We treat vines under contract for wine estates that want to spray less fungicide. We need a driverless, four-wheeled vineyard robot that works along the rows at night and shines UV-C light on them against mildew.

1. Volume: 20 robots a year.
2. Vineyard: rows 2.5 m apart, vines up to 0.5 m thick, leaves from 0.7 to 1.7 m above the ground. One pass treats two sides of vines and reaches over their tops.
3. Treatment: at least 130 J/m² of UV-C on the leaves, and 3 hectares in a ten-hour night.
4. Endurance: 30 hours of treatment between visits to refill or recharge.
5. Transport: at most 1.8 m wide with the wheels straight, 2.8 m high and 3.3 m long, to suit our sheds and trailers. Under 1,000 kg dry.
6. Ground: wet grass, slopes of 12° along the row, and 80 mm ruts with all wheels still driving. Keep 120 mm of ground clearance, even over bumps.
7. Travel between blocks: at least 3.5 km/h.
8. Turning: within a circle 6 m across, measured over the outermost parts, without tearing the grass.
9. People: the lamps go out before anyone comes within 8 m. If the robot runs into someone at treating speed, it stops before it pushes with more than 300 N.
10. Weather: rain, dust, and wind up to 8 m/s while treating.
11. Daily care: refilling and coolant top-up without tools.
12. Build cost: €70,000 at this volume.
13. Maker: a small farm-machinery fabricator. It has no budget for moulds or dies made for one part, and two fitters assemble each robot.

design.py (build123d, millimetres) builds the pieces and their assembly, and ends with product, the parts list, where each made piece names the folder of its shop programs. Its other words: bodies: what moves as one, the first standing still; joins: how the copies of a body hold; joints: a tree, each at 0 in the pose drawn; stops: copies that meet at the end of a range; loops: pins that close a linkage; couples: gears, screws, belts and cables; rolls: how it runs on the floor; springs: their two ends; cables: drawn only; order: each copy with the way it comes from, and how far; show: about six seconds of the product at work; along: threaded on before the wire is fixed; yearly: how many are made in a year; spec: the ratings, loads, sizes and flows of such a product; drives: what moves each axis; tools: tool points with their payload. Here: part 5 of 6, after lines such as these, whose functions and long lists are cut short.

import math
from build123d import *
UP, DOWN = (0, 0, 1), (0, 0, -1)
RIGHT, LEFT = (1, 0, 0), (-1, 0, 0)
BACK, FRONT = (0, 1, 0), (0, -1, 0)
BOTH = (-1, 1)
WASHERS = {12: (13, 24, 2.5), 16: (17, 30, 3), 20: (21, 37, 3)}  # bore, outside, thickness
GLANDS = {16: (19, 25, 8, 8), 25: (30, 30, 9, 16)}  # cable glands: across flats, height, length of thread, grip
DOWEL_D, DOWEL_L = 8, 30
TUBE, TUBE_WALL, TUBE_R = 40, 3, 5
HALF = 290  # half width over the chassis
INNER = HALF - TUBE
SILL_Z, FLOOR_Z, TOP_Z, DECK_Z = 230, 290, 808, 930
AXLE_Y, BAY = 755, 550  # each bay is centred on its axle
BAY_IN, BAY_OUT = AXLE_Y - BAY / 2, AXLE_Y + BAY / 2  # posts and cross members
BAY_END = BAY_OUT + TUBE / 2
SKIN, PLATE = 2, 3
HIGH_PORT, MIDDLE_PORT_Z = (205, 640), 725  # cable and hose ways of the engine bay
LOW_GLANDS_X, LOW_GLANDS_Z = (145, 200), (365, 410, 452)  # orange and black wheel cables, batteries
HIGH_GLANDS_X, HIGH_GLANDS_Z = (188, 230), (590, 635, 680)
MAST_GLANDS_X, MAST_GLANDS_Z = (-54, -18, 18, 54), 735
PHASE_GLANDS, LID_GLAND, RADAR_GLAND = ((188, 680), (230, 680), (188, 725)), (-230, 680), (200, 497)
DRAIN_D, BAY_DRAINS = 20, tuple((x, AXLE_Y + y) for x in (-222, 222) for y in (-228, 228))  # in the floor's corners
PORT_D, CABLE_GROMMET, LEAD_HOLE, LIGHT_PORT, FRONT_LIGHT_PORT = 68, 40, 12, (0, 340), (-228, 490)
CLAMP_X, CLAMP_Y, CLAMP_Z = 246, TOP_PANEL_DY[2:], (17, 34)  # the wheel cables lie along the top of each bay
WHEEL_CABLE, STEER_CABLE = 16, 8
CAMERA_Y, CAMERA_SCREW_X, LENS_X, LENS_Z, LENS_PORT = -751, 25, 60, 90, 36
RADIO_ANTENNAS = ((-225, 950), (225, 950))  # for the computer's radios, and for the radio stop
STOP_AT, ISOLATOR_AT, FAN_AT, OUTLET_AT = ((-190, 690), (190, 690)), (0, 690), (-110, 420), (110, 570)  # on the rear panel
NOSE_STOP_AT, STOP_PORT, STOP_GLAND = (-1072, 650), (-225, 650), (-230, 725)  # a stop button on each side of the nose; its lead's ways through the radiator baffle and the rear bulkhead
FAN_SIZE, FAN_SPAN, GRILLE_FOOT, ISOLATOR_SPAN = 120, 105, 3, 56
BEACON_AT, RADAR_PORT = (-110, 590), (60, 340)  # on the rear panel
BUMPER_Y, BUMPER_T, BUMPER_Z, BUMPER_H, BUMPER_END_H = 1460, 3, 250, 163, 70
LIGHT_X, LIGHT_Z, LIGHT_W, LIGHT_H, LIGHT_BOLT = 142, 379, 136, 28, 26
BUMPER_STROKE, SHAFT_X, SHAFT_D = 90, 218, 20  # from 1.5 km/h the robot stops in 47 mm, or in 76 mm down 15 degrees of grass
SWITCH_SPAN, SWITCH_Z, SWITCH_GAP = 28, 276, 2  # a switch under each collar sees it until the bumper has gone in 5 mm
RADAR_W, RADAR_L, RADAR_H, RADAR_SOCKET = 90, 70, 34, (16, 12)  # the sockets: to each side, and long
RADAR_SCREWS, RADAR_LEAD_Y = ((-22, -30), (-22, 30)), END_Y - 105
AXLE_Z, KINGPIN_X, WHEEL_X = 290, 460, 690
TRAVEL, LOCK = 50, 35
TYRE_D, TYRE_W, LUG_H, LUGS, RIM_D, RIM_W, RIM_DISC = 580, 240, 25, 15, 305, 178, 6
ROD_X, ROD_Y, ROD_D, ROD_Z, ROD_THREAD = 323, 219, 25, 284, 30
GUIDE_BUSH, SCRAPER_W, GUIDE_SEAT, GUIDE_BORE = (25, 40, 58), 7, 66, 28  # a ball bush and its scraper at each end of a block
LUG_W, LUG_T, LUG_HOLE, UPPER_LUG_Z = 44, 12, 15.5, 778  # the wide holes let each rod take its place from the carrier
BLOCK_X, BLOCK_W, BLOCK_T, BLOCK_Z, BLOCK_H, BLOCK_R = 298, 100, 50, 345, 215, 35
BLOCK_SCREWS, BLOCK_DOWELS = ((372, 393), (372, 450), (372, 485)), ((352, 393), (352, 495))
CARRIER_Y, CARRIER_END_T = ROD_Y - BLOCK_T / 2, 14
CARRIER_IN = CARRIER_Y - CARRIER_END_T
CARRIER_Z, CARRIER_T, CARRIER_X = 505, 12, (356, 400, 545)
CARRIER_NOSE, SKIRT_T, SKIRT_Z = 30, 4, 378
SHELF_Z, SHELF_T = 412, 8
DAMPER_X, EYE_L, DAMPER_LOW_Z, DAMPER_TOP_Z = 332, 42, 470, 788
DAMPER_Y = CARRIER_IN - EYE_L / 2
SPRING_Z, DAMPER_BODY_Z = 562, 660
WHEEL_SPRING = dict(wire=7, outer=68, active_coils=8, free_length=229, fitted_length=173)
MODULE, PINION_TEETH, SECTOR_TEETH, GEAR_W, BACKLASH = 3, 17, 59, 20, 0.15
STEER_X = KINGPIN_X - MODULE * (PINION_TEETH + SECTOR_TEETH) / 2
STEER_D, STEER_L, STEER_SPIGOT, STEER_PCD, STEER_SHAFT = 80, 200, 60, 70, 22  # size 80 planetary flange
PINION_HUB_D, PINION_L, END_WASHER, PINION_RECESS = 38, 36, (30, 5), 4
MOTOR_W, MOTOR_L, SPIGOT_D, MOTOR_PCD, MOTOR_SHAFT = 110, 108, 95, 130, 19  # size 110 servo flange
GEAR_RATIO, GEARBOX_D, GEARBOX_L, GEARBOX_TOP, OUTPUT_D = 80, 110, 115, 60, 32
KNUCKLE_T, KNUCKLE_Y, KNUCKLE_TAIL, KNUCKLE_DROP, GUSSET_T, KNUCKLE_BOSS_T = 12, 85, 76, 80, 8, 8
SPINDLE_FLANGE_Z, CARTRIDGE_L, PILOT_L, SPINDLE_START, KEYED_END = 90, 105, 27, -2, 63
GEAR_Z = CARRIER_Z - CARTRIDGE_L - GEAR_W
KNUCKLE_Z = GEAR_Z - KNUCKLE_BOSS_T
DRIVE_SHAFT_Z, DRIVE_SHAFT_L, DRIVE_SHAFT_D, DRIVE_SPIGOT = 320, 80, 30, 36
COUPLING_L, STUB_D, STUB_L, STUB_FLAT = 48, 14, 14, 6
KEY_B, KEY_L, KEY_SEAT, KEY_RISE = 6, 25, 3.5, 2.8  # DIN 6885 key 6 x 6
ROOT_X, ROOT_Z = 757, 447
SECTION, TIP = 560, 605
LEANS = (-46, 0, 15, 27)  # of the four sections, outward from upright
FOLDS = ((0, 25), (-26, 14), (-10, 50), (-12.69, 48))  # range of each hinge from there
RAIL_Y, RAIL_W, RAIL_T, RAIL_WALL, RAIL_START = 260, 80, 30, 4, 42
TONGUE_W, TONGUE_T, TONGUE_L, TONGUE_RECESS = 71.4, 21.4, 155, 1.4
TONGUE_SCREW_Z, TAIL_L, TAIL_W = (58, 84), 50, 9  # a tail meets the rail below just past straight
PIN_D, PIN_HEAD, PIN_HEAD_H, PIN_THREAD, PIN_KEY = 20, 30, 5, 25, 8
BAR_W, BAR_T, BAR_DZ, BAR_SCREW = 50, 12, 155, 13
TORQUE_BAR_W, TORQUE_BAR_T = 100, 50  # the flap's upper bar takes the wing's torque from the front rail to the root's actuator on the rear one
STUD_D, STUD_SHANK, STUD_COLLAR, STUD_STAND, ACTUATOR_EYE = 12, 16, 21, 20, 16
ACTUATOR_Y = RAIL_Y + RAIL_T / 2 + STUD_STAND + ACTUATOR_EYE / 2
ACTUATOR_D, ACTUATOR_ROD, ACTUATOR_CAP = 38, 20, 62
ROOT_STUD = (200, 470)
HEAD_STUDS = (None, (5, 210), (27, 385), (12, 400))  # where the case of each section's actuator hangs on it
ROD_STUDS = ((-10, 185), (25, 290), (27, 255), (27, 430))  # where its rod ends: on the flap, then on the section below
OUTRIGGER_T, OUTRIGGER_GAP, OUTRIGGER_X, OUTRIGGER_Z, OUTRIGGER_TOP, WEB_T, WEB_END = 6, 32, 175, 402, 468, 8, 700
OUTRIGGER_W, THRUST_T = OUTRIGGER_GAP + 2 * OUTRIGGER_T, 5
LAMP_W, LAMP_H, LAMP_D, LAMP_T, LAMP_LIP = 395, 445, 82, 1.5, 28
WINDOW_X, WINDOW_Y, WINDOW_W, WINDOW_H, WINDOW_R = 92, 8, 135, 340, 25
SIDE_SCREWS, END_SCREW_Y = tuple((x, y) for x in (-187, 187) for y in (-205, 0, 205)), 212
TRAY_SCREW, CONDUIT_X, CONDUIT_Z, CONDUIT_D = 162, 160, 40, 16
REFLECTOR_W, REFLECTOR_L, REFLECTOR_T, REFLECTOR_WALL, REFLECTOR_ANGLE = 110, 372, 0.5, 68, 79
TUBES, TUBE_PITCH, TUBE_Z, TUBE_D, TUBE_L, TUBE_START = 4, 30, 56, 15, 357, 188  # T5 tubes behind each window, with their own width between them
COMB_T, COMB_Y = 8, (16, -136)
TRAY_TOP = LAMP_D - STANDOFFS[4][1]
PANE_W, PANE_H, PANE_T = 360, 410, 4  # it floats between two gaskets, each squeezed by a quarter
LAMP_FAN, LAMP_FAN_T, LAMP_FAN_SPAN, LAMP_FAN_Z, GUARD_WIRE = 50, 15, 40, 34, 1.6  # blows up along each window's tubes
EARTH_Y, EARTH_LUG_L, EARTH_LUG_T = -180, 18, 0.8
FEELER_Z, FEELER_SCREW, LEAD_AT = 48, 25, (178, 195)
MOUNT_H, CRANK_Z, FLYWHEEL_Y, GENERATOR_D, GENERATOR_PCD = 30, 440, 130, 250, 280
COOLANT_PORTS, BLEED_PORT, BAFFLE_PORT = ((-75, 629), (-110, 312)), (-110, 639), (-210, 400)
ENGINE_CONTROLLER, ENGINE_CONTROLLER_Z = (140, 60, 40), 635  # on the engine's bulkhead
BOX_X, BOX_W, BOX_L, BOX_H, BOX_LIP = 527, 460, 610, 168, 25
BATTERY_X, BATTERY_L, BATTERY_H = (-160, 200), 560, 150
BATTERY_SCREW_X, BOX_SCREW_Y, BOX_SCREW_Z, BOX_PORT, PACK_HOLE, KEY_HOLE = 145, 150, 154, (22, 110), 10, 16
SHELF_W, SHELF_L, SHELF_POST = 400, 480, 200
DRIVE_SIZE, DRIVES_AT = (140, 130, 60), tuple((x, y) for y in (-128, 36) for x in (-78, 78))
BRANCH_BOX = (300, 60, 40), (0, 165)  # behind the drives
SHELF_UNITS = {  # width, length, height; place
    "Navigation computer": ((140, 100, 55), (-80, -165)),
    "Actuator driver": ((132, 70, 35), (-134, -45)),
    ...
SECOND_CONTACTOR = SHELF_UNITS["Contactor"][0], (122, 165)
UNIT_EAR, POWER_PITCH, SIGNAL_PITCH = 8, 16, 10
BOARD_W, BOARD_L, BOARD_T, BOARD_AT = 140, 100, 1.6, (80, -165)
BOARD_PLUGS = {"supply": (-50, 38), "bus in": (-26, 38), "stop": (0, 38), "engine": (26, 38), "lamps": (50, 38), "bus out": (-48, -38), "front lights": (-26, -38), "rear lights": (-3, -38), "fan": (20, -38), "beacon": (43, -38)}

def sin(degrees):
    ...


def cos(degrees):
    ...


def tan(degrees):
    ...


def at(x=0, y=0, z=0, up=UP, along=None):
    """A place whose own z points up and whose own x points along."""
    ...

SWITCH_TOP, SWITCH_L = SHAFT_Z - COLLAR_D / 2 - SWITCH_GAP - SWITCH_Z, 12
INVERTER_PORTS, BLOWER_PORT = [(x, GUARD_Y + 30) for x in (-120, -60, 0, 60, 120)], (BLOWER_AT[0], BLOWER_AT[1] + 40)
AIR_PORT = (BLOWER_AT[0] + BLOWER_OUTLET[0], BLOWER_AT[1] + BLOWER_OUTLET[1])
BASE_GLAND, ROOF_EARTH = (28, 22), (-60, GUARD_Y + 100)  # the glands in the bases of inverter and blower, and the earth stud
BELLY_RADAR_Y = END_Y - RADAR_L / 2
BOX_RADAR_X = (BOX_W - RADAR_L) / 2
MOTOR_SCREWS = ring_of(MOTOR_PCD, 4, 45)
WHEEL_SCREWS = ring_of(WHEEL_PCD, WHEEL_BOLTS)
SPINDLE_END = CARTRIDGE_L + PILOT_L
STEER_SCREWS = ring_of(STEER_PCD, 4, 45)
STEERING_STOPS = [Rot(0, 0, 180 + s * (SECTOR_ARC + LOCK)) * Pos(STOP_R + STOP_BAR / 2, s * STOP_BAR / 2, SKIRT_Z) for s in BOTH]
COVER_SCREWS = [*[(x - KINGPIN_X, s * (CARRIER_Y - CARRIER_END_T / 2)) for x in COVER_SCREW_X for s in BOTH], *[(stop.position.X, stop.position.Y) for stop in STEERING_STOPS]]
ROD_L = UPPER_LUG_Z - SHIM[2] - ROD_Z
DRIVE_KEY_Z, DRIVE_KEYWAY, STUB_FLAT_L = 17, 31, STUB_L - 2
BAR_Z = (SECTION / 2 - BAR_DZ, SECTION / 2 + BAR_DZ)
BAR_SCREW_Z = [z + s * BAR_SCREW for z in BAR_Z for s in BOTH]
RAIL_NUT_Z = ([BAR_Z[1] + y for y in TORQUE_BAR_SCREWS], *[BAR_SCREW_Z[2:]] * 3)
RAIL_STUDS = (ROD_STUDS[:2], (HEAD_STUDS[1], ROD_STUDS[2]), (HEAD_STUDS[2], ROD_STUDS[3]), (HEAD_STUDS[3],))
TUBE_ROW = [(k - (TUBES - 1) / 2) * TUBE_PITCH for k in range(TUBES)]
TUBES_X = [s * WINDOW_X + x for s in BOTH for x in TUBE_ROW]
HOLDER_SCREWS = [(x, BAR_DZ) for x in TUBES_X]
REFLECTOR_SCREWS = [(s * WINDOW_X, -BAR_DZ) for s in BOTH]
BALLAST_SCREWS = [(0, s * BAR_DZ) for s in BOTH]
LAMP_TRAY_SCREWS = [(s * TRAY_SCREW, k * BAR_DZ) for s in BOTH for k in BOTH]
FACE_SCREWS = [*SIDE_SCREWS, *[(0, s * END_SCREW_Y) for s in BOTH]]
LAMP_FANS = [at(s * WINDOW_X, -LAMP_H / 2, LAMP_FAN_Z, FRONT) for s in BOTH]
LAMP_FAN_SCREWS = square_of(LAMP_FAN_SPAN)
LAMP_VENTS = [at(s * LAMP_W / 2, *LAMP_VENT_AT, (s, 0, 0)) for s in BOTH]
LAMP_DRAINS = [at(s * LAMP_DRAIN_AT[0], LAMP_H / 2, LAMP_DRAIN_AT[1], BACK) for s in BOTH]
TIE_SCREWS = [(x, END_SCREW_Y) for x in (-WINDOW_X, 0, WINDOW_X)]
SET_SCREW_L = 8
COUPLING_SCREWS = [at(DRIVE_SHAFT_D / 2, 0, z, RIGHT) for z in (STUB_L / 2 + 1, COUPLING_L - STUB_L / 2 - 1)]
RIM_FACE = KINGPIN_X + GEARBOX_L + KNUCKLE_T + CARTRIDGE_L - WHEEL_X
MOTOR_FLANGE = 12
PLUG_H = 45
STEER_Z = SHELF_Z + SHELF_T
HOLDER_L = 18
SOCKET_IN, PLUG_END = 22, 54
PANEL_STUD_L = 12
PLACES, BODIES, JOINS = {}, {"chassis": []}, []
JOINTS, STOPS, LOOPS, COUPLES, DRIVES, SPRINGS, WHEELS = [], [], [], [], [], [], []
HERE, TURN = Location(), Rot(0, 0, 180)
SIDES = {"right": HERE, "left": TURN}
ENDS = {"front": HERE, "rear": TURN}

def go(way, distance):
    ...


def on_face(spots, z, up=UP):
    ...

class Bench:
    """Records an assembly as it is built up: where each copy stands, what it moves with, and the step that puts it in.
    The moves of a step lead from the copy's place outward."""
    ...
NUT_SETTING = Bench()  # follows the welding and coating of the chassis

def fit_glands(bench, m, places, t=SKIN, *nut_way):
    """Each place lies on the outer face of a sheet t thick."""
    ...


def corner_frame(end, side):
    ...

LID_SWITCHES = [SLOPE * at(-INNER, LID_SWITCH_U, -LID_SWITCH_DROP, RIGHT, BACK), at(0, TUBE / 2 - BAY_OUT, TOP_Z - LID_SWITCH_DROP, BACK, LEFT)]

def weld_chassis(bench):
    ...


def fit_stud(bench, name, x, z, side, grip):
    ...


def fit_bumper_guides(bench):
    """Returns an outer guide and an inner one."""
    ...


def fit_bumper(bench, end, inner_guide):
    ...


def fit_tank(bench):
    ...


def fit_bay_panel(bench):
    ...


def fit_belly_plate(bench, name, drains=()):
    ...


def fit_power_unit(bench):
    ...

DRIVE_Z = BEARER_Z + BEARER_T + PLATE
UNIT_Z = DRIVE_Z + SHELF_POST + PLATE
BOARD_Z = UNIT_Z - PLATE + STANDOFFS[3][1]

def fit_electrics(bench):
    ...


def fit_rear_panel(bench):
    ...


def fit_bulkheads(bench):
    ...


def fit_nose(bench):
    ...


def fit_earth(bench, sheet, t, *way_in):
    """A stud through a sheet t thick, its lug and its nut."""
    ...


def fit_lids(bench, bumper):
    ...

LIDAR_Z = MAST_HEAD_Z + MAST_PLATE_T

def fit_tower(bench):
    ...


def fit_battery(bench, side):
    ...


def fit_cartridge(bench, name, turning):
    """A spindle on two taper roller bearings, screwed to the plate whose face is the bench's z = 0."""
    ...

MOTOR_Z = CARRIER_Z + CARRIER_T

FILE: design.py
def fit_corner(bench, end, side):
    name = f"{end} {side}"
    carrier, knuckle, wheel, rotor, pinion = (f"{name} {part}" for part in ("carrier", "knuckle", "wheel", "rotor", "pinion"))
    bench = bench.view(corner_frame(end, side))
    corner, lower, raise_ = bench.aside(body=carrier), go(UP, 300), go(DOWN, 250)

    deck = corner.put("Carrier deck", Pos(KINGPIN_X, 0, CARRIER_Z))
    plates = [corner.put("Carrier end", at(0, s * (CARRIER_Y - CARRIER_END_T / 2) + CARRIER_END_T / 2, 0, FRONT), go((0, s, 0), 100), weld=deck) for s in BOTH]
    skirt = corner.put("Carrier skirt", at(CARRIER_X[2], 0, (CARRIER_Z + SKIRT_Z) / 2, LEFT, FRONT), raise_, weld=[deck, *plates])
    shelf = corner.put("Motor shelf", Pos(KINGPIN_X, 0, SHELF_Z), raise_, weld=[skirt, *plates])
    locks = corner.step([corner.stand("Steering stop", Pos(KINGPIN_X, 0) * place, weld=shelf) for place in STEERING_STOPS], raise_)
    blocks, dampers = [], []
    for s in BOTH:
        guide = corner.view(Pos(ROD_X, s * ROD_Y, BLOCK_Z))
        blocks.append(guide.put("Guide block", HERE, go((0, s, 0), 100)))
        for floor in (at(z=GUIDE_SEAT, up=DOWN), at(z=BLOCK_H - GUIDE_SEAT)):
            guide.push("Guide bush", [floor], 100, press=blocks[-1])
            guide.view(floor).put("Scraper", at(z=GUIDE_BUSH[2] + SCRAPER_W, up=DOWN), go(UP, 40), press=blocks[-1])
        corner.push("Dowel", [at(x, s * (CARRIER_IN + DOWEL_L), z, (0, -s, 0)) for x, z in BLOCK_DOWELS], press=[blocks[-1], plates[s > 0]])
        corner.push("Cap screw M10x35", [at(x, s * CARRIER_IN, z, (0, -s, 0)) for x, z in BLOCK_SCREWS])
    for s in BOTH:
        strut = corner.view(Pos(DAMPER_X, s * DAMPER_Y))
        dampers.append([strut.put("Damper body", Pos(0, 0, DAMPER_LOW_Z), lower)])
        spring = strut.put("Wheel spring", Pos(0, 0, SPRING_Z), lower)
        dampers[-1].append(strut.put("Damper rod", Pos(0, 0, DAMPER_TOP_Z), lower, body="chassis"))
        strut.push("Cap screw M12x55", [at(0, -s * EYE_L / 2, DAMPER_LOW_Z, (0, -s, 0))])
        SPRINGS.append({"copy": spring, "from": [carrier, strut.point(0, 0, SPRING_Z)], "to": ["chassis", strut.point(0, 0, SPRING_Z + WHEEL_SPRING["fitted_length"])]})

    servo = corner.view(Pos(STEER_X, 0) * TURN)
    steering = servo.step([servo.stand("Steering motor", Pos(0, 0, STEER_Z)), servo.stand("Steering shaft", Pos(0, 0, STEER_Z), pinion)], lower)
    servo.push("Cap screw M6x20", on_face(STEER_SCREWS, SHELF_Z, DOWN))
    small = servo.put("Steering pinion", Pos(0, 0, GEAR_Z), raise_, body=pinion)
    for part in ("End washer", "Sunk screw M8x20"):
        servo.view(body=pinion).push(part, [at(z=GEAR_Z + PINION_RECESS - END_WASHER[1], up=DOWN)])

    kingpin = corner.view(Pos(KINGPIN_X, 0))
    hollow = fit_cartridge(kingpin.view(at(z=CARRIER_Z, up=DOWN)), f"{name} kingpin", knuckle)
    kingpin = kingpin.view(body=knuckle)
    kingpin.put("Kingpin seal", Pos(0, 0, CARRIER_Z - SPINDLE_END + 1), raise_, press=hollow)
    large = kingpin.put("Steering sector", Pos(0, 0, GEAR_Z) * TURN, raise_)
    case = kingpin.view(Pos(0, 0, SKIRT_Z - SKIN), carrier)
    case.put("Gear cover", HERE, raise_)
    case.push("Button screw M4x10", on_face(COVER_SCREWS, 0, DOWN))
    upright = kingpin.aside()
    top = upright.put("Knuckle top", Pos(0, 0, KNUCKLE_Z - KNUCKLE_T))
    upright.put("Knuckle boss", Pos(0, 0, KNUCKLE_Z), go(UP, 100), weld=top)
    face = upright.put("Knuckle face", at(GEARBOX_L + KNUCKLE_T, 0, AXLE_Z, LEFT, FRONT), go(RIGHT, 100), weld=top)
    for s in BOTH:
        upright.put("Knuckle gusset", at(0, s * (KNUCKLE_Y - GUSSET_T / 2) + GUSSET_T / 2, AXLE_Z, FRONT), go((0, s, 0), 100), weld=[top, face])
    spindle = fit_cartridge(upright.view(at(GEARBOX_L + KNUCKLE_T, 0, AXLE_Z, RIGHT, FRONT)), f"{name} hub", wheel)
    kingpin.fit(upright, knuckle, raise_)
    kingpin.push("Knuckle bolt", on_face(WHEEL_SCREWS, KNUCKLE_Z - KNUCKLE_T, DOWN))
    axle = kingpin.view(Pos(0, 0, AXLE_Z))
    _, *gearing = axle.step([axle.stand("Gearbox case"), axle.stand("Gearbox input", HERE, rotor), axle.stand("Gearbox output", at(up=RIGHT, along=FRONT), wheel)], go(LEFT, 400))
    axle.push("Cap screw M8x20", [at(GEARBOX_L - MOTOR_FLANGE, y, z, LEFT) for y, z in MOTOR_SCREWS])
    shaft = kingpin.aside(Pos(0, 0, DRIVE_SHAFT_Z), rotor)
    seat = shaft.put("Drive shaft")
    shaft.put("Key", at(MOTOR_SHAFT / 2 - KEY_SEAT, 0, DRIVE_KEY_Z, RIGHT, UP), go(RIGHT, 30), press=seat)
    coupling = shaft.view(Pos(0, 0, DRIVE_SHAFT_L))
    coupling.put("Coupling", HERE, go(UP, 60))
    coupling.put("Motor sleeve", Pos(0, 0, COUPLING_L), go(UP, 60))
    coupling.push("Set screw", [place * Pos(0, 0, STUB_FLAT + SET_SCREW_L - DRIVE_SHAFT_D / 2) for place in COUPLING_SCREWS], 25)
    kingpin.fit(shaft, f"{name} drive shaft", lower)
    top = corner.view(Pos(KINGPIN_X, 0, MOTOR_Z))
    *motor, _ = top.step([top.stand("Wheel motor"), top.stand("Wheel rotor", HERE, rotor), top.stand("Motor plug", Pos(0, 0, MOTOR_L))], lower)
    top.push("Cap screw M8x20", on_face(MOTOR_SCREWS, MOTOR_FLANGE))

    rods = [(ROD_X, s * ROD_Y) for s in BOTH]
    guides = corner.view(body="chassis")
    guides.push("Guide rod", on_face(rods, ROD_Z), 600)
    droop = guides.step([guides.stand("Droop stop", place) for place in on_face(rods, ROD_Z)], go(DOWN, 60))
    bench.fit(corner, name, go(RIGHT, 600))
    bench.step([bench.stand("Shim", place) for place in on_face(rods, ROD_Z + ROD_L)], go(RIGHT, 60))
    for z, way in ((ROD_Z - LUG_T, DOWN), (UPPER_LUG_Z + LUG_T, UP)):
        bench.push("Washer M12", on_face(rods, z, way))
        bench.push("Cap screw M12x40", on_face(rods, z + way[2] * WASHERS[12][2], way))
    bench.push("Cap screw M12x60", [at(DAMPER_X + EYE_L / 2, s * DAMPER_Y, DAMPER_TOP_Z, RIGHT) for s in BOTH], 100)
    hub = bench.view(at(WHEEL_X, 0, AXLE_Z, RIGHT, FRONT), wheel)
    _, tyre = hub.step([hub.stand("Rim"), hub.stand("Tyre", HERE if side == "right" else Rot(180, 0, 0))], go(UP, 300))
    hub.push("Wheel bolt", on_face(WHEEL_SCREWS, RIM_FACE + RIM_DISC), 200)
    hub.put("Hub cap", Pos(0, 0, RIM_FACE + PILOT_L), go(UP, 200), press=spindle)

    axis = (KINGPIN_X, 0, AXLE_Z)
    bench.joint(f"{name} suspension", "slide", "chassis", carrier, (ROD_X, 0, BLOCK_Z), UP, range=[-TRAVEL, TRAVEL])
    bench.joint(f"{name} steering", "hinge", carrier, knuckle, axis, UP, range=[-LOCK, LOCK])
    bench.joint(pinion, "hinge", carrier, pinion, (STEER_X, 0, GEAR_Z), UP)
    bench.joint(wheel, "hinge", knuckle, wheel, (WHEEL_X, 0, AXLE_Z), RIGHT if side == "right" else LEFT)
    bench.joint(rotor, "hinge", knuckle, rotor, axis, UP)
    STOPS.extend([{"joint": f"{name} suspension", "at": -TRAVEL, "between": [blocks[0], droop[0]]}, {"joint": f"{name} suspension", "at": TRAVEL, "between": dampers[0]}])
    STOPS.extend({"joint": f"{name} steering", "at": s * LOCK, "between": [large, lock]} for s, lock in zip(BOTH, locks))
    COUPLES.extend([{"follows": pinion, "drive": f"{name} steering", "ratio": -SECTOR_TEETH / PINION_TEETH, "between": [small, large]},
                    {"follows": rotor, "drive": wheel, "ratio": GEAR_RATIO if side == "right" else -GEAR_RATIO, "between": gearing, "unit": True}])
    DRIVES.extend([{"joint": f"{name} steering", "by": steering, "rated": 350, "peak": 600, "speed": 20, "brake": True},
                   {"joint": wheel, "by": motor, "rated": 250, "peak": 415, "speed": 222, "brake": True, "with": f"{name} steering"}])
    WHEELS.append([wheel, tyre])


HINGES = [(ROOT_X + SECTION * sum(map(sin, LEANS[:k])), ROOT_Z + SECTION * sum(map(cos, LEANS[:k]))) for k in range(len(LEANS))]
SECTIONS = [Pos(x, 0, z) * Rot(0, lean, 0) for (x, z), lean in zip(HINGES, LEANS)]
SECTION_NAMES, HINGE_NAMES = ("flap", "lower section", "upper section", "tip section"), ("root", "knee", "fold", "tip")
LAMP = at(-RAIL_W / 2, 0, SECTION / 2, RIGHT)
ACTUATOR_CAPS = {}  # where the lead leaves each actuator
# Rated and peak N m, degrees a second. Over its range 4 kN gives the root 600 to 735, the knee 220 to 520, the fold 165 to 820 and the tip 88 to 445 N m,
# always a quarter more than weight and a wind of 10 m/s ask there; the driver cuts out at 5 kN. One figure stands for each span
WING_DRIVES = ((500, 700, 3), (400, 500, 3), (150, 185, 5), (70, 88, 5))


def fit_lamp(bench, first, last, lead_side):
    shell, inward = bench.aside(), {k: go((0, -k, 0), 30) for k in BOTH}
    tray, lips = shell.put("Lamp tray"), Pos(0, 0, TRAY_TOP - LAMP_T)
    for s in BOTH:
        shell.step([shell.stand("Standoff M4", lips * Pos(x, y), press=tray) for x, y in SIDE_SCREWS if s * x > 0], go(DOWN, 12), go((-s, 0, 0), 40), go(UP, 100))
    for turn in ENDS.values():
        end = shell.aside(turn * lips)
        lip = end.put("Tray lip", weld=tray)
        end.put("Standoff M4", Pos(0, END_SCREW_Y), go(DOWN, 20), press=lip)
        shell.fit(end, f"{bench.body} lip {len(PLACES['Tray lip'])}", go(UP, 100))
    fit_earth(shell.view(Pos(0, EARTH_Y)), tray, LAMP_T, go(UP, 15), go(BACK, 30))
    for s in BOTH:
        for k in BOTH:
            way = at(s * CONDUIT_X, k * LAMP_H / 2, CONDUIT_Z, (0, k, 0))
            if last and k > 0:
                shell.push("Blanking plug", [way], snap=tray)
            elif first and k < 0:
                fit_glands(shell, 25, [way], LAMP_T, 50, go((-s, 0, 0), 40), go(UP, 120))
            else:
                shell.push("Conduit collar", [way], snap=tray)
    shell.push("Lamp vent", LAMP_VENTS, snap=tray)
    shell.push("Lamp drain", LAMP_DRAINS, snap=tray)
    shell.push("Tie base", on_face(TIE_SCREWS, LAMP_T), 10, inward[1], go(UP, 120))
    shell.push("Button screw M4x6", on_face(TIE_SCREWS, 0, DOWN))
    shell.step([shell.stand("Lamp fan", place * Pos(0, 0, -LAMP_T - LAMP_FAN_T)) for place in LAMP_FANS], inward[-1], go(UP, 120))
    shell.push("Fan guard", LAMP_FANS)
    shell.push("Button screw M4x10", [fan * Pos(x, y, GUARD_WIRE) for fan in LAMP_FANS for x, y in LAMP_FAN_SCREWS])
    for s in BOTH:
        shell.push("Lead grommet" if s == lead_side else "Lead plug", [at(s * LEAD_AT[0], LEAD_AT[1], 0, DOWN)], snap=tray)
    bench.fit(shell, f"{bench.body} tray", go(UP, 200))
    bench.push("Button screw M6x12", on_face(LAMP_TRAY_SCREWS, LAMP_T), 120)
    for turn in SIDES.values():
        wall = bench.view(turn * Pos(LAMP_W / 2, 0, FEELER_Z))
        wall.step([wall.stand("Feeler switch"), wall.stand("Feeler", Pos(14, 0))], go(UP, 200))
        wall.push("Button screw M4x10", [at(-LAMP_T, k * FEELER_SCREW, 0, LEFT) for k in BOTH], 45, go(UP, 120))
    floor, windows = LAMP_T + REFLECTOR_T, [(s * WINDOW_X, 0) for s in BOTH]
    reflectors = bench.push("Reflector", on_face(windows, LAMP_T), 120)
    bench.put("Ballast", Pos(0, 0, LAMP_T), go(UP, 120))
    sockets = on_face([(x, TUBE_START) for x in TUBES_X], floor)
    holders = bench.step([bench.stand("Lamp holder", place) for place in sockets], inward[1], go(UP, 120))
    bench.push("Button screw M4x10", on_face(HOLDER_SCREWS, floor + 3), 120)
    bench.push("Button screw M4x8", on_face(REFLECTOR_SCREWS, floor) + on_face(BALLAST_SCREWS, LAMP_T + 1.5), 120)
    bench.step([bench.stand("Lamp comb", at(x, y, floor, FRONT), glue=reflector) for (x, _), reflector in zip(windows, reflectors) for y in COMB_Y], go(UP, 120))
    bench.step([bench.stand("UV tube", place, press=holder) for place, holder in zip(sockets, holders)], go(FRONT, 8), go(UP, 120))  # the holder's springs latch the pins
    bench.put("Lamp gasket", Pos(0, 0, TRAY_TOP), go(UP, 100), glue=tray)
    cover = bench.aside(at(z=LAMP_D, up=DOWN, along=LEFT))
    face = cover.put("Lamp face")
    gasket = cover.put("Lamp gasket", Pos(0, 0, LAMP_T), go(UP, 30), glue=face)
    cover.put("Pane", Pos(0, 0, (LAMP_D - TRAY_TOP + LAMP_T - PANE_T) / 2), go(UP, 100), glue=gasket)  # it sticks to the foam only, and comes off with the face
    bench.fit(cover, f"{bench.body} face", go(UP, 200))
    bench.push("Button screw M4x8", on_face(FACE_SCREWS, LAMP_D))


def fit_wing(bench, side):
    bench = bench.view(SIDES[side])
    front = -1 if side == "right" else 1
    bodies = ["chassis", *[f"{side} {name}" for name in SECTION_NAMES]]
    stud_sides = (-front, front, front, front)  # the root's actuator lies behind the wing, the others in front of it
    rails = {}
    for k, frame in enumerate(SECTIONS):
        below, body, hinge = bodies[k], bodies[k + 1], f"{side} {HINGE_NAMES[k]}"
        section = bench.aside(frame, body)
        upper, upper_t, upper_screw = ("Cross bar", BAR_T, "Cap screw M6x30") if k else ("Torque bar", TORQUE_BAR_T, "Cap screw M6x70")
        bars = [section.stand(name, at(-RAIL_W / 2, 0, z, RIGHT)) for name, z in zip(("Cross bar", upper), BAR_Z)]
        section.step(bars)
        for s in BOTH:
            place = at(0, s * RAIL_Y, 0, BACK, UP)
            member = section.aside()
            tongue = member.put("Stop tongue" if k > 1 else "Hinge tongue", place)
            member.push("Wing bush", [at(0, s * (RAIL_Y + TONGUE_T / 2 - TONGUE_RECESS), 0, (0, s, 0))], press=tongue)
            rail = member.put(("Flap rail", "Lower rail", "Upper rail", "Tip rail")[k], place, go(UP, 200))
            member.push("Button screw M6x16", [at(-RAIL_W / 2, s * RAIL_Y, z, LEFT) for z in TONGUE_SCREW_Z])
            member.push("Rivet nut M6", [at(-RAIL_W / 2, s * RAIL_Y, z, LEFT) for z in RAIL_NUT_Z[k]], crimp=rail)
            rails[k, s] = tongue, rail
            if k == 3:
                member.put("Rail plug", Pos(0, s * RAIL_Y, TIP), go(UP, 40), press=rail)
            for (x, z), stud_side in zip(RAIL_STUDS[k], stud_sides[k:]):
                if s == stud_side:
                    fit_stud(member, "Actuator stud", x, z, s, RAIL_T)
            section.fit(member, f"{body} {'front' if s == front else 'rear'} rail", go(RIGHT, 100))
        section.push("Cap screw M6x30", [at(-RAIL_W / 2 - BAR_T, s * RAIL_Y, z, LEFT) for s in BOTH for z in BAR_SCREW_Z[:2]])
        section.push(upper_screw, [at(-RAIL_W / 2 - upper_t, s * RAIL_Y, z, LEFT) for s in BOTH for z in RAIL_NUT_Z[k]], 100)
        fit_lamp(section.view(LAMP), k == 0, k == 3, front if k else None)
        fork, grip = bench.view(frame, below), (RAIL_T if k else OUTRIGGER_W) / 2
        if k:
            fork.fit(section, body, go(UP, 300))
        else:
            bench.fit(section, body, go(UP, 1300))
            rings = [at(0, s * RAIL_Y + j * (OUTRIGGER_GAP / 2 - THRUST_T), 0, (0, j, 0)) for s in BOTH for j in BOTH]
            bench.step([fork.stand("Thrust ring", place) for place in rings], go(RIGHT, 100))
        fork.push("Hinge pin" if k else "Root pin", [at(0, s * (RAIL_Y + grip), 0, (0, s, 0)) for s in BOTH])
        for name, rise in (("Washer M16", 0), ("Lock nut M16", WASHERS[16][2])):
            fork.push(name, [at(0, s * (RAIL_Y - grip - rise), 0, (0, -s, 0)) for s in BOTH], PIN_THREAD + 1 - rise)
        fork.joint(hinge, "hinge", below, body, (0, 0, 0), BACK, range=list(FOLDS[k]))  # the controller folds the knee inward only as the root swings out, clear of the mast

        y = stud_sides[k] * ACTUATOR_Y
        if k:
            head, eye = (frame * Pos(HEAD_STUDS[k][0], y, HEAD_STUDS[k][1])).position, (SECTIONS[k - 1] * Pos(ROD_STUDS[k][0], y, ROD_STUDS[k][1])).position
        else:
            head, eye = Vector(ROOT_STUD[0], y, ROOT_STUD[1]), (frame * Pos(ROD_STUDS[0][0], y, ROD_STUDS[0][1])).position
        hangs_on, pushes = (body, below) if k else (below, body)
        line = (eye - head).normalized()
        square, out = Vector(BACK).cross(line), (0, stud_sides[k], 0)
        case, ram, size = f"{hinge} actuator", f"{hinge} ram", "Long" if k > 1 else "Short"
        place = at(*head, tuple(line), tuple(square))
        _, *unit = bench.step([bench.stand(f"{size} actuator head", place, case), bench.stand(f"{size} actuator", place, case), bench.stand(f"{size} actuator rod", at(*eye, tuple(-line), tuple(square)), ram)], go(out, 60))
        ACTUATOR_CAPS[case] = Vector(bench.point(*(head + line * 42 + (square if k else Vector(out)) * ACTUATOR_D / 2)))
        for owner, centre in ((hangs_on, head), (pushes, eye)):
            bench.put("E-clip", at(*(centre + go(out, ACTUATOR_EYE / 2 + 0.22)), out, tuple(square)), go(square, -30), body=owner)
        bench.joint(case, "hinge", hangs_on, case, head, BACK)
        bench.joint(ram, "slide", case, ram, eye, line)
        LOOPS.append({"between": [ram, pushes], "at": bench.point(*eye), "axis": bench.way(BACK)})
        DRIVES.append({"joint": hinge, "by": unit, **dict(zip(("rated", "peak", "speed"), WING_DRIVES[k])), "brake": True})
    STOPS.append({"joint": f"{side} tip", "at": FOLDS[3][0], "between": [rails[3, front][0], rails[2, front][1]]})


def assemble():
    welding, bench = Bench(), Bench()
    weld_chassis(welding)
    for turn, side in zip(SIDES.values(), (1, -1)):
        fit_stud(bench.view(turn), "Root stud", *ROOT_STUD, side, OUTRIGGER_W)
    fit_tank(bench)
    fit_bulkheads(bench)
    for end in ENDS:
        for side in SIDES:
            fit_bay_panel(bench.view(corner_frame(end, side)))
    guides = {end: fit_bumper_guides(bench.view(turn))[1] for end, turn in ENDS.items()}
    fit_power_unit(bench)
    fit_electrics(bench)
    fit_nose(bench)
    bumpers = {end: fit_bumper(bench, end, guides[end]) for end in ENDS}
    fit_rear_panel(bench)
    fit_lids(bench, bumpers["front"])
    fit_tower(bench)
    fit_belly_plate(bench, "Belly plate")
    fit_belly_plate(bench.view(TURN), "Rear belly plate", BAY_DRAINS)
    for side in SIDES:
        fit_battery(bench, side)
        for end in ENDS:
            fit_corner(bench, end, side)
    for side in SIDES:
        fit_wing(bench, side)
    return [*welding.steps, *NUT_SETTING.steps, *bench.steps]


ORDER = assemble()



CABLES = []
ORANGE, BLACK, PLUS, GREY, EARTH = "#e8571f rubber", "black rubber", "red rubber", "#b9c0c6 rubber", "#8fb82a rubber"


def lead(bench, d, finish, *corners, r=None):
    """A cable along straight runs, with each corner rounded. A corner is x, y, z and, where it isn't the bench's, its body."""
    points, bodies = [Vector(corner[:3]) for corner in corners], [corner[3] if len(corner) > 3 else bench.body for corner in corners]
    runs = [b - a for a, b in zip(points, points[1:])]
    room = [run.length * (0.49 if 0 < k < len(runs) - 1 else 0.95) for k, run in enumerate(runs)]
    ways = [run.normalized() for run in runs]
    through = [(bodies[0], points[0], ways[0])]
    for k in range(1, len(runs)):
        back = min((r or 4 * d) * tan(ways[k - 1].get_angle(ways[k]) / 2), room[k - 1], room[k])
        through += [(bodies[k], points[k] - ways[k - 1] * back, ways[k - 1]), (bodies[k], points[k] + ways[k] * back, ways[k])]
    through.append((bodies[-1], points[-1], ways[-1]))
    CABLES.append({"d": d, "finish": finish, "through": [[body, bench.point(*point), bench.way(way)] for body, point, way in through]})


def rise(place, z):
    """Straight up or down from a terminal to the height z."""
    return place, (*place[:2], z)


BAY_UNITS = {  # size, place and the height that each stands on; the motor drives go by number
    **{name: (*unit, UNIT_Z) for name, unit in SHELF_UNITS.items()},
    "Second contactor": (*SECOND_CONTACTOR, UNIT_Z),
    "Branch box": (*BRANCH_BOX, DRIVE_Z),
    **{k: (DRIVE_SIZE, place, DRIVE_Z) for k, place in enumerate(DRIVES_AT)},
}


def terminal(unit, pin):
    """Pins count from the middle of a unit's row."""
    if unit == "Board":
        return BOARD_AT[0] + BOARD_PLUGS[pin][0], AXLE_Y + BOARD_AT[1] + BOARD_PLUGS[pin][1], BOARD_Z + BOARD_T + 8
    size, (x, y), z = BAY_UNITS[unit]
    return x + pin * (SIGNAL_PITCH if unit == "Safety relay" else POWER_PITCH), AXLE_Y + y + 8 - size[1] / 2, z + size[2] - 5


def controller_pin(pin, reach):
    """From a terminal of the engine controller towards the engine."""
    x, y, z = pin * POWER_PITCH, TUBE / 2 - BAY_IN - ENGINE_CONTROLLER[2] + 5, ENGINE_CONTROLLER_Z + 8 - ENGINE_CONTROLLER[1] / 2
    return (x, y, z), (x, y - reach, z)


GLAND_Y, ROOF_GLAND_Z = BAY_IN - TUBE / 2, TOP_Z + SKIN - BASE_GLAND[1]


def through_gland(x, z, before=60, after=35):
    """From the middle of the robot into the electrics bay."""
    return (x, GLAND_Y - before, z), (x, GLAND_Y + after, z)


def onto(unit, pin, z):
    return rise(terminal(unit, pin), z)[::-1]


def on_rear(place, depth):
    return -place[0], BAY_END - depth, place[1]


def up_to_roof(port, z):
    return rise((*port, ROOF_GLAND_Z), z)[::-1]


BEHIND_SHELF, BESIDE_SHELF = AXLE_Y + SHELF_L / 2 + 12, SHELF_W / 2 + 12  # where leads pass its edges
CORES = {25: 10, 35: 11, 70: 16}  # single cores: mm2, and mm across
TWINS = {6: 12, 16: 17}  # and two in one sheath

def wire_power(bench):
    _, driver, wing_converter, converter, charger, fuses, first, _, _ = SHELF_UNITS
    second, branches, main, thick = "Second contactor", "Branch box", CORES[70], CORES[35]
    for d, finish, start, end, z in (
        (thick, BLACK, (charger, 3), (fuses, -3), 590), (8, BLACK, (fuses, 0), (converter, -3), 550), (TWINS[16], BLACK, (wing_converter, 2), (driver, 3), 620),
        (main, PLUS, (fuses, 1), (first, 1), 595), (main, PLUS, (first, -1), (second, 1), 650),
        *[(TWINS[6], BLACK, (branches, s * pin), (drive + (s > 0), s), z) for s in BOTH for pin, drive, z in ((1, 0, 425), (2, 2, 385))],
    ):
        lead(bench, d, finish, *rise(terminal(*start), z), *onto(*end, z))
    for finish, start, x, pin in ((PLUS, (second, -1), 106, 7), (BLACK, (fuses, 2), 84, 5)):
        between = [(x, terminal(first, 0)[1] + 10, 595)] * (finish == BLACK)
        lead(bench, main, finish, *rise(terminal(*start), 595), *between, (x, BEHIND_SHELF, 595), (x, BEHIND_SHELF, 400), *onto(branches, pin, 400))
    for finish, pin, port in zip((PLUS, BLACK), (3, 4), INVERTER_PORTS[3:]):
        x = terminal(branches, pin)[0]
        lead(bench, CORES[25], finish, *rise(terminal(branches, pin), 375), (x, BEHIND_SHELF, 375), (x, BEHIND_SHELF, 740), *up_to_roof(port, 740))
    lead(bench, TWINS[6], BLACK, *rise(terminal(branches, 8), 400), (BESIDE_SHELF, 805, 400), (BESIDE_SHELF, 805, 605), *onto(wing_converter, 3, 605))
    (x, height), y = HIGH_PORT, FLYWHEEL_Y + 50 - AXLE_Y
    for k, (gland, port, over) in enumerate(zip(PHASE_GLANDS, ((-14, 0), (4, 8), (-10, 16)), ((-10, 680, 685), (5, 700, 685), (-20, 660, 700)))):
        port, start = (x + port[0], height + port[1]), y + (0, -14, 14)[k]
        lead(bench, thick, BLACK, *rise((0, start, CRANK_Z + GENERATOR_D / 2 - 8), port[1]), (port[0], start, port[1]), (port[0], -400, port[1]), (gland[0], -250, gland[1]),
             *through_gland(*gland, after=70), over, *onto(charger, (0, 1, -1)[k], 668))

    back, low, high = BAY_END - 50, ISOLATOR_AT[1] - 14, ISOLATOR_AT[1] + 14  # the isolator's studs: the upper ones are live when it is off
    lead(bench, main, PLUS, (0, back, low), (0, 940, low), *onto(fuses, -1, low))
    lead(bench, thick, PLUS, (0, back, high), (0, 880, high), *onto(charger, 2, high))
    (inner, outer), z = LOW_GLANDS_X, LOW_GLANDS_Z[2]
    (y, pole), wall = (BOX_PORT[0], SILL_Z + BOX_PORT[1]), BOX_X - BOX_W / 2
    for s in BOTH:
        for k, finish in zip(BOTH, (BLACK, PLUS)):
            lead(bench, thick, finish, (s * (BOX_X + BATTERY_X[0] - 12), k * y, pole), (s * (wall + SOCKET_IN), k * y, pole))
        plug = s * (wall - PLUG_END)
        lead(bench, thick, PLUS, (plug, y, pole), (s * outer, y, pole), (s * 162, y, z), (s * 162, 300, z), *through_gland(s * outer, z, 80, 25), (s * 234, 530, z), (s * 234, 880, z), (s * 234, 880, high + 20),
             (s * 22, 930, high), (s * 22, back, high))
        over = [(BESIDE_SHELF, 750, 635), *onto(fuses, 3, 635)] if s > 0 else [(-BESIDE_SHELF, 750, 600), (0, 725, 600), *onto(fuses, -2, 600)]
        lead(bench, thick, BLACK, (plug, -y, pole), (s * 190, -y, pole), (s * inner, -y, z), *through_gland(s * inner, z), (s * BESIDE_SHELF, 565, z), (s * BESIDE_SHELF, 750, z), *over)


def wire_stop_circuit(bench):
    _, _, _, converter, _, _, first, radio, relay = SHELF_UNITS
    for d, start, end, z in (
        (6, (converter, 0), (relay, 0.5), 690), (5, ("Board", "stop"), (relay, -1.5), 652),
        (5, (2, 3), (0, 3), 355), (5, (0, 2), (1, -2), 362), (5, (1, -3), (3, -3), 355),  # safe torque off and safe speed, from drive to drive
    ):
        lead(bench, d, BLACK, *rise(terminal(*start), z), *onto(*end, z))
    x = terminal(2, 2)[0]
    lead(bench, 5, BLACK, *rise(terminal(relay, 3.5), 555), (x, BEHIND_SHELF, 555), (x, BEHIND_SHELF, 403), *onto(2, 2, 403))
    for unit, pin, y, z in ((first, 6.5, 935, 575), ("Second contactor", 5.5, 960, 562)):  # coil and mirror contact
        lead(bench, 5, BLACK, *rise(terminal(unit, 0), z), (terminal(unit, 0)[0], y, z), *[(10, y, z)] * (unit != first), *onto(relay, pin, z))
    lead(bench, 5, BLACK, *rise(terminal(radio, 0.5), 555), (150, 860, 555), (-10, 860, 555), *onto(relay, 4.5, 555))
    for pin, place in zip((2.5, -5.5), STOP_AT):
        lead(bench, 5, BLACK, on_rear(place, 45), on_rear(place, 70), (terminal(relay, pin)[0], BAY_END - 85, 630), *onto(relay, pin, 630))
    # The two buttons on the nose are in series with the left one at the rear
    (y, z), (port, _), (x, high), (left, back, low) = NOSE_STOP_AT, STOP_PORT, STOP_GLAND, on_rear(STOP_AT[1], 45)
    lead(bench, 5, BLACK, *[(s * across, y, z + up) for s, across, up in ((-1, 258, 19), (-1, 258, 47), (-1, 190, 68), (1, 190, 68), (1, 258, 47), (1, 258, 19))])
    lead(bench, 5, BLACK, (-245, y, z), (port, y, z), (port, -560, z), (-200, -510, 662), (-200, -420, 662), (x, -250, high), *through_gland(x, high),
         (-243, 590, high + 27), (-243, 940, high + 27), (left, back - 30, low + 12), (left, back, low + 12))

    y, z = BAY_OUT - TUBE / 2 - SWITCH_L, SWITCH_Z
    for k in BOTH:  # the two switches of a bumper are in series
        lead(bench, 5, BLACK, *[(s * SHAFT_X, k * (y + 6), z - drop) for s, drop in ((-1, 9), (-1, 30), (1, 30), (1, 9))])
    lead(bench, 5, BLACK, (-SHAFT_X, y, z), (-SHAFT_X, y - 20, z), (-243, y - 34, z), (-243, y - 34, 590), *onto(relay, -6.5, 590))
    (x, height), (inner, _), (_, middle, _) = HIGH_PORT, HIGH_GLANDS_X, HIGH_GLANDS_Z
    lead(bench, 5, BLACK, (SHAFT_X, -y, z), (SHAFT_X, 20 - y, z), (243, 34 - y, z), (243, 34 - y, 740), (236, -560, 740), (x + 16, -500, middle - 5), (x + 16, -420, middle - 5), (inner, -340, middle - 10),
         *through_gland(inner, middle, after=30), (122, 520, middle + 28), *onto(relay, -2.5, middle + 28))

    (port_x, port_z), beside = BAFFLE_PORT, -INNER + 8
    nose, top = (Bench(switch) for switch in LID_SWITCHES)  # in series too
    lead(bench, 5, BLACK, nose.point(0, -9, SWITCH_L / 2), nose.point(0, -50, SWITCH_L / 2), (port_x - 9, -1100, port_z + 7), (port_x - 9, -1020, port_z + 7), (beside, -1000, port_z + 40), (beside, -1000, 690),
         (0, top.point(0, 0, SWITCH_L / 2)[1], 690), top.point(0, -9, SWITCH_L / 2))
    lead(bench, 5, BLACK, top.point(0, 0, SWITCH_L), top.point(0, 0, SWITCH_L + 20), (0, -978, 700), (-110, -996, 680), (-225, -985, 680), (beside + 8, -900, 752), (beside + 8, -560, 752),
         (-x - 6, -510, height + 16), (-x - 6, -420, height + 16), (LID_GLAND[0], -250, LID_GLAND[1]), *through_gland(*LID_GLAND, after=60), (-170, 620, 680), *onto(relay, -4.5, 680))

    # One bus runs from the front radar by the left and the right one to the relay; the rear radar has its own
    (side, reach), z = RADAR_SOCKET, SILL_Z - PLATE - RADAR_H / 2
    back, socket, low = BELLY_RADAR_Y - RADAR_L / 2 - reach, BOX_X + BOX_RADAR_X - RADAR_L / 2 - reach, SILL_Z - RADAR_H / 2
    lead(bench, 5, BLACK, (side, -back, z), (side, -RADAR_LEAD_Y, z), (side, -RADAR_LEAD_Y, 380), (port_x + 9, -1115, port_z + 7), (port_x + 9, -1000, port_z + 7), (beside, -930, 470), (beside, -560, 470),
         (-x, -530, height - 18), (-x, -400, height - 18), (-225, -150, 500), (-225, -150, low), (60 - socket, -side, low), (-socket, -side, low), r=15)
    lead(bench, 5, BLACK, (-socket, side, low), (60 - socket, side, low), (-HALF, 60, low), (HALF, 60, low), (socket - 60, side, low), (socket, side, low))
    lane = SHELF_W / 2 - 3
    lead(bench, 5, BLACK, (socket, -side, low), (socket - 60, -side, low), (225, -150, low), (225, -150, 540), (160, -50, 540), (160, 300, RADAR_GLAND[1]), *through_gland(*RADAR_GLAND),
         (lane, 560, 527), (lane, 980, 527), *rise((terminal(relay, -3.5)[0], 980, 527), 565), *onto(relay, -3.5, 565))
    x, port = -RADAR_PORT[0], RADAR_PORT[1]
    lead(bench, 5, BLACK, (-side, back, z), (-side, RADAR_LEAD_Y, z), (-side, RADAR_LEAD_Y, 285), (x, 1125, port), (x, BEHIND_SHELF, port), (x, BEHIND_SHELF, 570), *onto(relay, 1.5, 570), r=15)


def wire_bay(bench):
    computer, driver, _, converter, charger, _, _, radio, relay = SHELF_UNITS
    for d, start, end, z in (
        (6, (converter, -2), (computer, 3), 580), (6, (converter, -1), ("Board", "supply"), 565), (5, (computer, 2), ("Board", "bus in"), 545), (5, (computer, -3), (driver, 1), 550),
        (5, (3, -1), (1, -1), 355), (5, (1, 0), (0, 0), 380), (5, (0, 1), (2, 1), 355),  # CAN, from drive to drive
    ):
        lead(bench, d, BLACK, *rise(terminal(*start), z), *onto(*end, z))
    lead(bench, 5, BLACK, *rise(terminal("Board", "bus out"), 530), (35, 505, 530), (35, 505, 450), *onto(3, 0, 450))
    lead(bench, 5, BLACK, *rise(terminal("Board", "lamps"), 722), *up_to_roof(INVERTER_PORTS[1], 722))
    lead(bench, 6, BLACK, *rise(terminal(converter, 1), 760), *up_to_roof(BLOWER_PORT, 760))
    (x, y), z = ROOF_EARTH, TOP_Z - 2.3
    lead(bench, 3, EARTH, (x, y - EARTH_LUG_L, z), (x, y - 35, z), (x, y - 45, 770), *up_to_roof((x, INVERTER_PORTS[1][1] + 6), 770))
    (_, _, height), (x, y) = SHELF_UNITS[charger]
    lead(bench, 30, BLACK, *rise((*AIR_PORT, TOP_Z + SKIN + 3), 700), *rise((x - 20, AXLE_Y + y + 20, UNIT_Z + height), 700)[::-1])  # cooling air
    x, y = -FAN_AT[0], BAY_END - 12
    lead(bench, 4, BLACK, *rise((x, y, FAN_AT[1] + FAN_SIZE / 2), 550), (186, 990, 570), (186, 590, 570), (140, 520, 570), *onto("Board", "fan", 570))
    lead(bench, 5, BLACK, on_rear(BEACON_AT, PANEL_STUD_L - SKIN), on_rear(BEACON_AT, 27), (190, 1010, 558), (190, 552, 558), *onto("Board", "beacon", 558))

    z, (camera, antenna, scan, zones) = MAST_GLANDS_Z, MAST_GLANDS_X
    for d, start, gland, end in ((5, -10, antenna, (computer, 0)), (8, 0, scan, (computer, 1)), (5, 10, zones, (relay, -0.5))):
        lead(bench, d, BLACK, *rise((start, 0, LIDAR_Z), z), *through_gland(gland, z, after=45), *onto(*end, z))
    left, right = ((*place, TOP_Z + SKIN - PANEL_STUD_L) for place in RADIO_ANTENNAS)
    lead(bench, 5, BLACK, *rise(left, 765), (-238, 560, 765), (-170, 548, 680), *onto(computer, -1, 680))
    lead(bench, 5, BLACK, *rise(right, 760), *onto(radio, -0.5, 760))
    lead(bench, 6, BLACK, *rise((0, CAMERA_Y, TOP_Z + SKIN), 775), (0, -600, 775), (0, -520, z), (0, -420, z), (camera, -340, z), *through_gland(camera, z, after=25), (camera, 500, 660), *onto(computer, -2, 660))

    (x, height), (inner, _), (_, middle, upper) = HIGH_PORT, HIGH_GLANDS_X, HIGH_GLANDS_Z
    lead(bench, 8, BLACK, *controller_pin(-3, 45), (12 - x, -540, height + 12), (12 - x, -400, height + 12), (-inner, -250, upper), *through_gland(-inner, upper),
         (-120, 515, 612), (0, 520, 612), *onto("Board", "engine", 612))
    back = BUMPER_Y - 36
    for end, turn in ENDS.items():
        lead(bench.view(turn, f"{end} bumper"), 5, BLACK, *[(s * (LIGHT_X - 45), y, LIGHT_Z) for s, y in ((-1, -back), (-1, 24 - back), (1, 24 - back), (1, -back))])
    body, (a, b), (c, d) = "front bumper", FRONT_LIGHT_PORT, BAFFLE_PORT
    lead(bench, 5, BLACK, (LIGHT_X, -back, LIGHT_Z, body), (LIGHT_X, 45 - back, LIGHT_Z, body), (60, -1345, 455), (-60, -1325, b - 6), (a, -1325, b), (a, -1180, b), (c, -1130, d + 9), (c, -1000, d + 9), (-240, -960, d + 9), (-240, -960, 740),
         (-236, -560, 740), (-x - 10, -500, middle), (-x - 10, -420, middle), (-inner, -340, middle), *through_gland(-inner, middle, after=20), (-120, 490, 595), (40, 495, 595), *onto("Board", "front lights", 595))
    body = "rear bumper"
    lead(bench, 5, BLACK, (LIGHT_X, back, LIGHT_Z, body), (LIGHT_X, back - 45, LIGHT_Z, body), (LIGHT_X, 1200, 310), (0, 1170, 310), (0, 1120, LIGHT_PORT[1]), (0, 1005, LIGHT_PORT[1]), (190, 1005, 345), (190, 1005, 545),
         (196, 560, 545), (170, 510, 545), (110, 510, 545), *onto("Board", "rear lights", 545))


def wire_corner(bench, end, side):
    """Power, encoder and brake of each motor run in one cable: out of the electrics bay, up a post, and along the top of the wheel's bay."""
    s, k = 1 if side == "right" else -1, -1 if end == "front" else 1
    drive, carrier, axle, x = (k + 1) + (s + 1) // 2, f"{end} {side} carrier", k * AXLE_Y, s * LOW_GLANDS_X[k > 0]
    plug, motor = (s * KINGPIN_X, axle, MOTOR_Z + MOTOR_L + PLUG_H), (s * STEER_X, axle, STEER_Z + STEER_L)
    bow = s * (STEER_X + 70), axle + 35 * k  # each cable ends in a free loop that covers the suspension's travel
    for d, finish, pin, z, post, turn_y, top, loop in (
        (WHEEL_CABLE, ORANGE, 3, LOW_GLANDS_Z[0], (272, 434), 365, CLAMP_Z[1], [(s * (CLAMP_X + 110), axle + 12 * k, TOP_Z + SKIN + CLAMP_Z[1])]),
        (STEER_CABLE, BLACK, 2, LOW_GLANDS_Z[1], (253, 450), 402, CLAMP_Z[0], [(*bow, TOP_Z + SKIN + CLAMP_Z[0]), (*bow, motor[2] + 120, carrier), (*motor[:2], motor[2] + 65, carrier), (*motor, carrier)]),
    ):
        start, top, post_x, post_y = terminal(drive, s * pin), TOP_Z + SKIN + top, s * post[0], k * post[1]
        inside = [*rise(start, z), (x, start[1] - 65, z)]
        low = [(x, -320, z), (post_x, post_y, z + 60)] if k < 0 else [(x, turn_y, z), (post_x, turn_y, z + 50), (post_x, post_y, z + 150)]
        along = [(post_x, post_y, 720), (s * CLAMP_X, post_y, top), (s * CLAMP_X, axle + 12 * k, top)]
        lead(bench, d, finish, *inside, *low, *along, *loop, r=3 * d if finish == ORANGE else None)
        if finish == ORANGE:
            CABLES[-1]["through"].append([carrier, bench.point(*plug), list(DOWN)])


CONDUIT_END = LAMP_H / 2 - GLANDS[25][2]  # each conduit passes its collar or gland, and its cores part there


def wire_lamp(bench, mains, last):
    """mains is the side of the 230 V conduit."""
    end, x, lane = CONDUIT_END, mains * CONDUIT_X, -196
    lead(bench, 4, BLACK, (x, -end, CONDUIT_Z + 3), (x, lane, CONDUIT_Z + 3), (mains * 135, lane, 64), (0, lane, 64), (0, -170, 50), (0, 12 - BAR_DZ, 50))
    for s in () if last else BOTH:
        waves = ((-end, 0), (-170, 0), (-120, -26), (-60, 18), (0, -26), (60, 18), (120, -26), (170, 0), (end, 0))  # the cores' slack for the hinges
        lead(bench, 4, BLACK, *[(s * (CONDUIT_X + 5), y, CONDUIT_Z + z) for y, z in waves], r=25)
    z = LAMP_T + 2.3
    lead(bench, 3, EARTH, (0, EARTH_Y - EARTH_LUG_L, z), (0, lane - 7, z), (mains * 122, lane - 7, z), (x, lane - 7, CONDUIT_Z - 4), (x, -end, CONDUIT_Z - 4))
    back = TUBE_START + HOLDER_L
    for s in BOTH:
        for k, tube in enumerate(TUBE_ROW):
            start, z = s * (16 - 4 * k), 8 + 5 * k
            lead(bench, 3, GREY, (start, BAR_DZ - 12, z), (start, back + 8, z), (s * (WINDOW_X + tube), back + 8, z), (s * (WINDOW_X + tube), back, z))
    z, beside = FEELER_Z - 8, mains * 185
    lead(bench, 3, BLACK, (-mains * LAMP_W / 2, 0, z), (-beside, 0, z), (-beside, -170, z + 5), (-x, lane - 7, CONDUIT_Z + 5), (-x, -end, CONDUIT_Z + 5))
    lead(bench, 3, BLACK, (mains * LAMP_W / 2, 0, z), (beside, 0, z), (beside, lane + 5, 67), (-mains * 125, lane + 5, 67), (4 * mains - x, lane - 4, CONDUIT_Z + 2), (4 * mains - x, -end, CONDUIT_Z + 2))
    y, inner, outer = LAMP_FAN_T - 4 - LAMP_H / 2, WINDOW_X - LAMP_FAN / 2, WINDOW_X + LAMP_FAN / 2
    lead(bench, 3, BLACK, (-inner, y, LAMP_FAN_Z), (inner, y, LAMP_FAN_Z))
    lead(bench, 3, BLACK, (-mains * outer, y, LAMP_FAN_Z), (-mains * 130, y, LAMP_FAN_Z), (-mains * 140, lane - 7, LAMP_FAN_Z), (4 * mains - x, lane - 7, CONDUIT_Z - 2), (4 * mains - x, -end, CONDUIT_Z - 2))


def wire_wing(bench, side):
    """Two conduits run through the four modules: the rear one with 230 V for the ballasts, the front one with 24 V for actuators, feelers and fans.
    Across each hinge they are bellows, bent to 87 mm radius at the least, in which the cores slide; only the flap's glands grip them."""
    turn = 1 if side == "right" else -1
    bodies = [f"{side} {name}" for name in SECTION_NAMES]
    lamps = [SIDES[side] * frame * LAMP for frame in SECTIONS]

    def on(k, x, y, z=CONDUIT_Z):
        return *(lamps[k] * Pos(x, y, z)).position, bodies[k]

    z, tip, collar = HIGH_GLANDS_Z[0], LAMP_H / 2 + GLANDS[25][1], LAMP_H / 2 + 2
    for s in BOTH:
        y, x = s * turn * 50, turn * HIGH_GLANDS_X[s == turn]
        if s == turn:
            source = [*rise((*INVERTER_PORTS[0 if turn < 0 else 2], ROOF_GLAND_Z), 737), (turn * 215, 720, 737), (x, 600, z)]
        else:
            source = [*rise(terminal("Actuator driver", 2 if turn > 0 else -2), 640 if turn > 0 else z), *[(-60, 600, 640), (130, 590, 632), (x, 540, z)] * (turn > 0)]
        lead(bench, CONDUIT_D, GREY, *source, (x, GLAND_Y + 20, z), (x, y + 110, z), (turn * 270, y, 412), (turn * 810, y, 412), *[on(0, s * CONDUIT_X, -along) for along in (tip + 100, tip, CONDUIT_END)])
        for k in range(3):
            ends = [(bodies[j], Bench(lamps[j]), y) for j, y in ((k, CONDUIT_END), (k, collar), (k + 1, -collar), (k + 1, -CONDUIT_END))]
            CABLES.append({"d": CONDUIT_D, "finish": GREY, "through": [[body, lamp.point(s * CONDUIT_X, y, CONDUIT_Z), lamp.way(BACK)] for body, lamp, y in ends]})
    for k, lamp in enumerate(lamps):
        wire_lamp(bench.view(lamp, bodies[k]), turn, k == 3)
        if k:
            case, edge = f"{side} {HINGE_NAMES[k]} actuator", -turn
            cap = ACTUATOR_CAPS[case]
            (hole_x, hole_y), out = LEAD_AT, (lamp.inverse() * Pos(cap)).position
            behind = -75 if k > 1 else -42  # the knee's lead lies along its rail
            along = [(edge * RAIL_Y, y, behind) for y in (-60, hole_y)] * (k == 1)
            lead(bench.view(lamp, bodies[k]), 5, BLACK, (*out, case), (out.X, out.Y - 15, behind, case), *along, *[(edge * hole_x, hole_y, depth) for depth in (behind, behind / 5, 25)], (edge * hole_x, -170, 25),
                 (edge * CONDUIT_X, -200, CONDUIT_Z - 4), (edge * CONDUIT_X, -CONDUIT_END, CONDUIT_Z - 4), r=60)
    case = f"{side} root actuator"
    cap = ACTUATOR_CAPS[case]
    x, z = turn * sum(HIGH_GLANDS_X) / 2, HIGH_GLANDS_Z[1]
    lead(bench, 5, BLACK, (*cap, case), (cap.X, cap.Y + 25, cap.Z, case), (x, 360, 540), (x, 360, z), *through_gland(turn * HIGH_GLANDS_X[1], z, after=60), *onto("Actuator driver", -1 if turn > 0 else -3, 662 if turn > 0 else z))
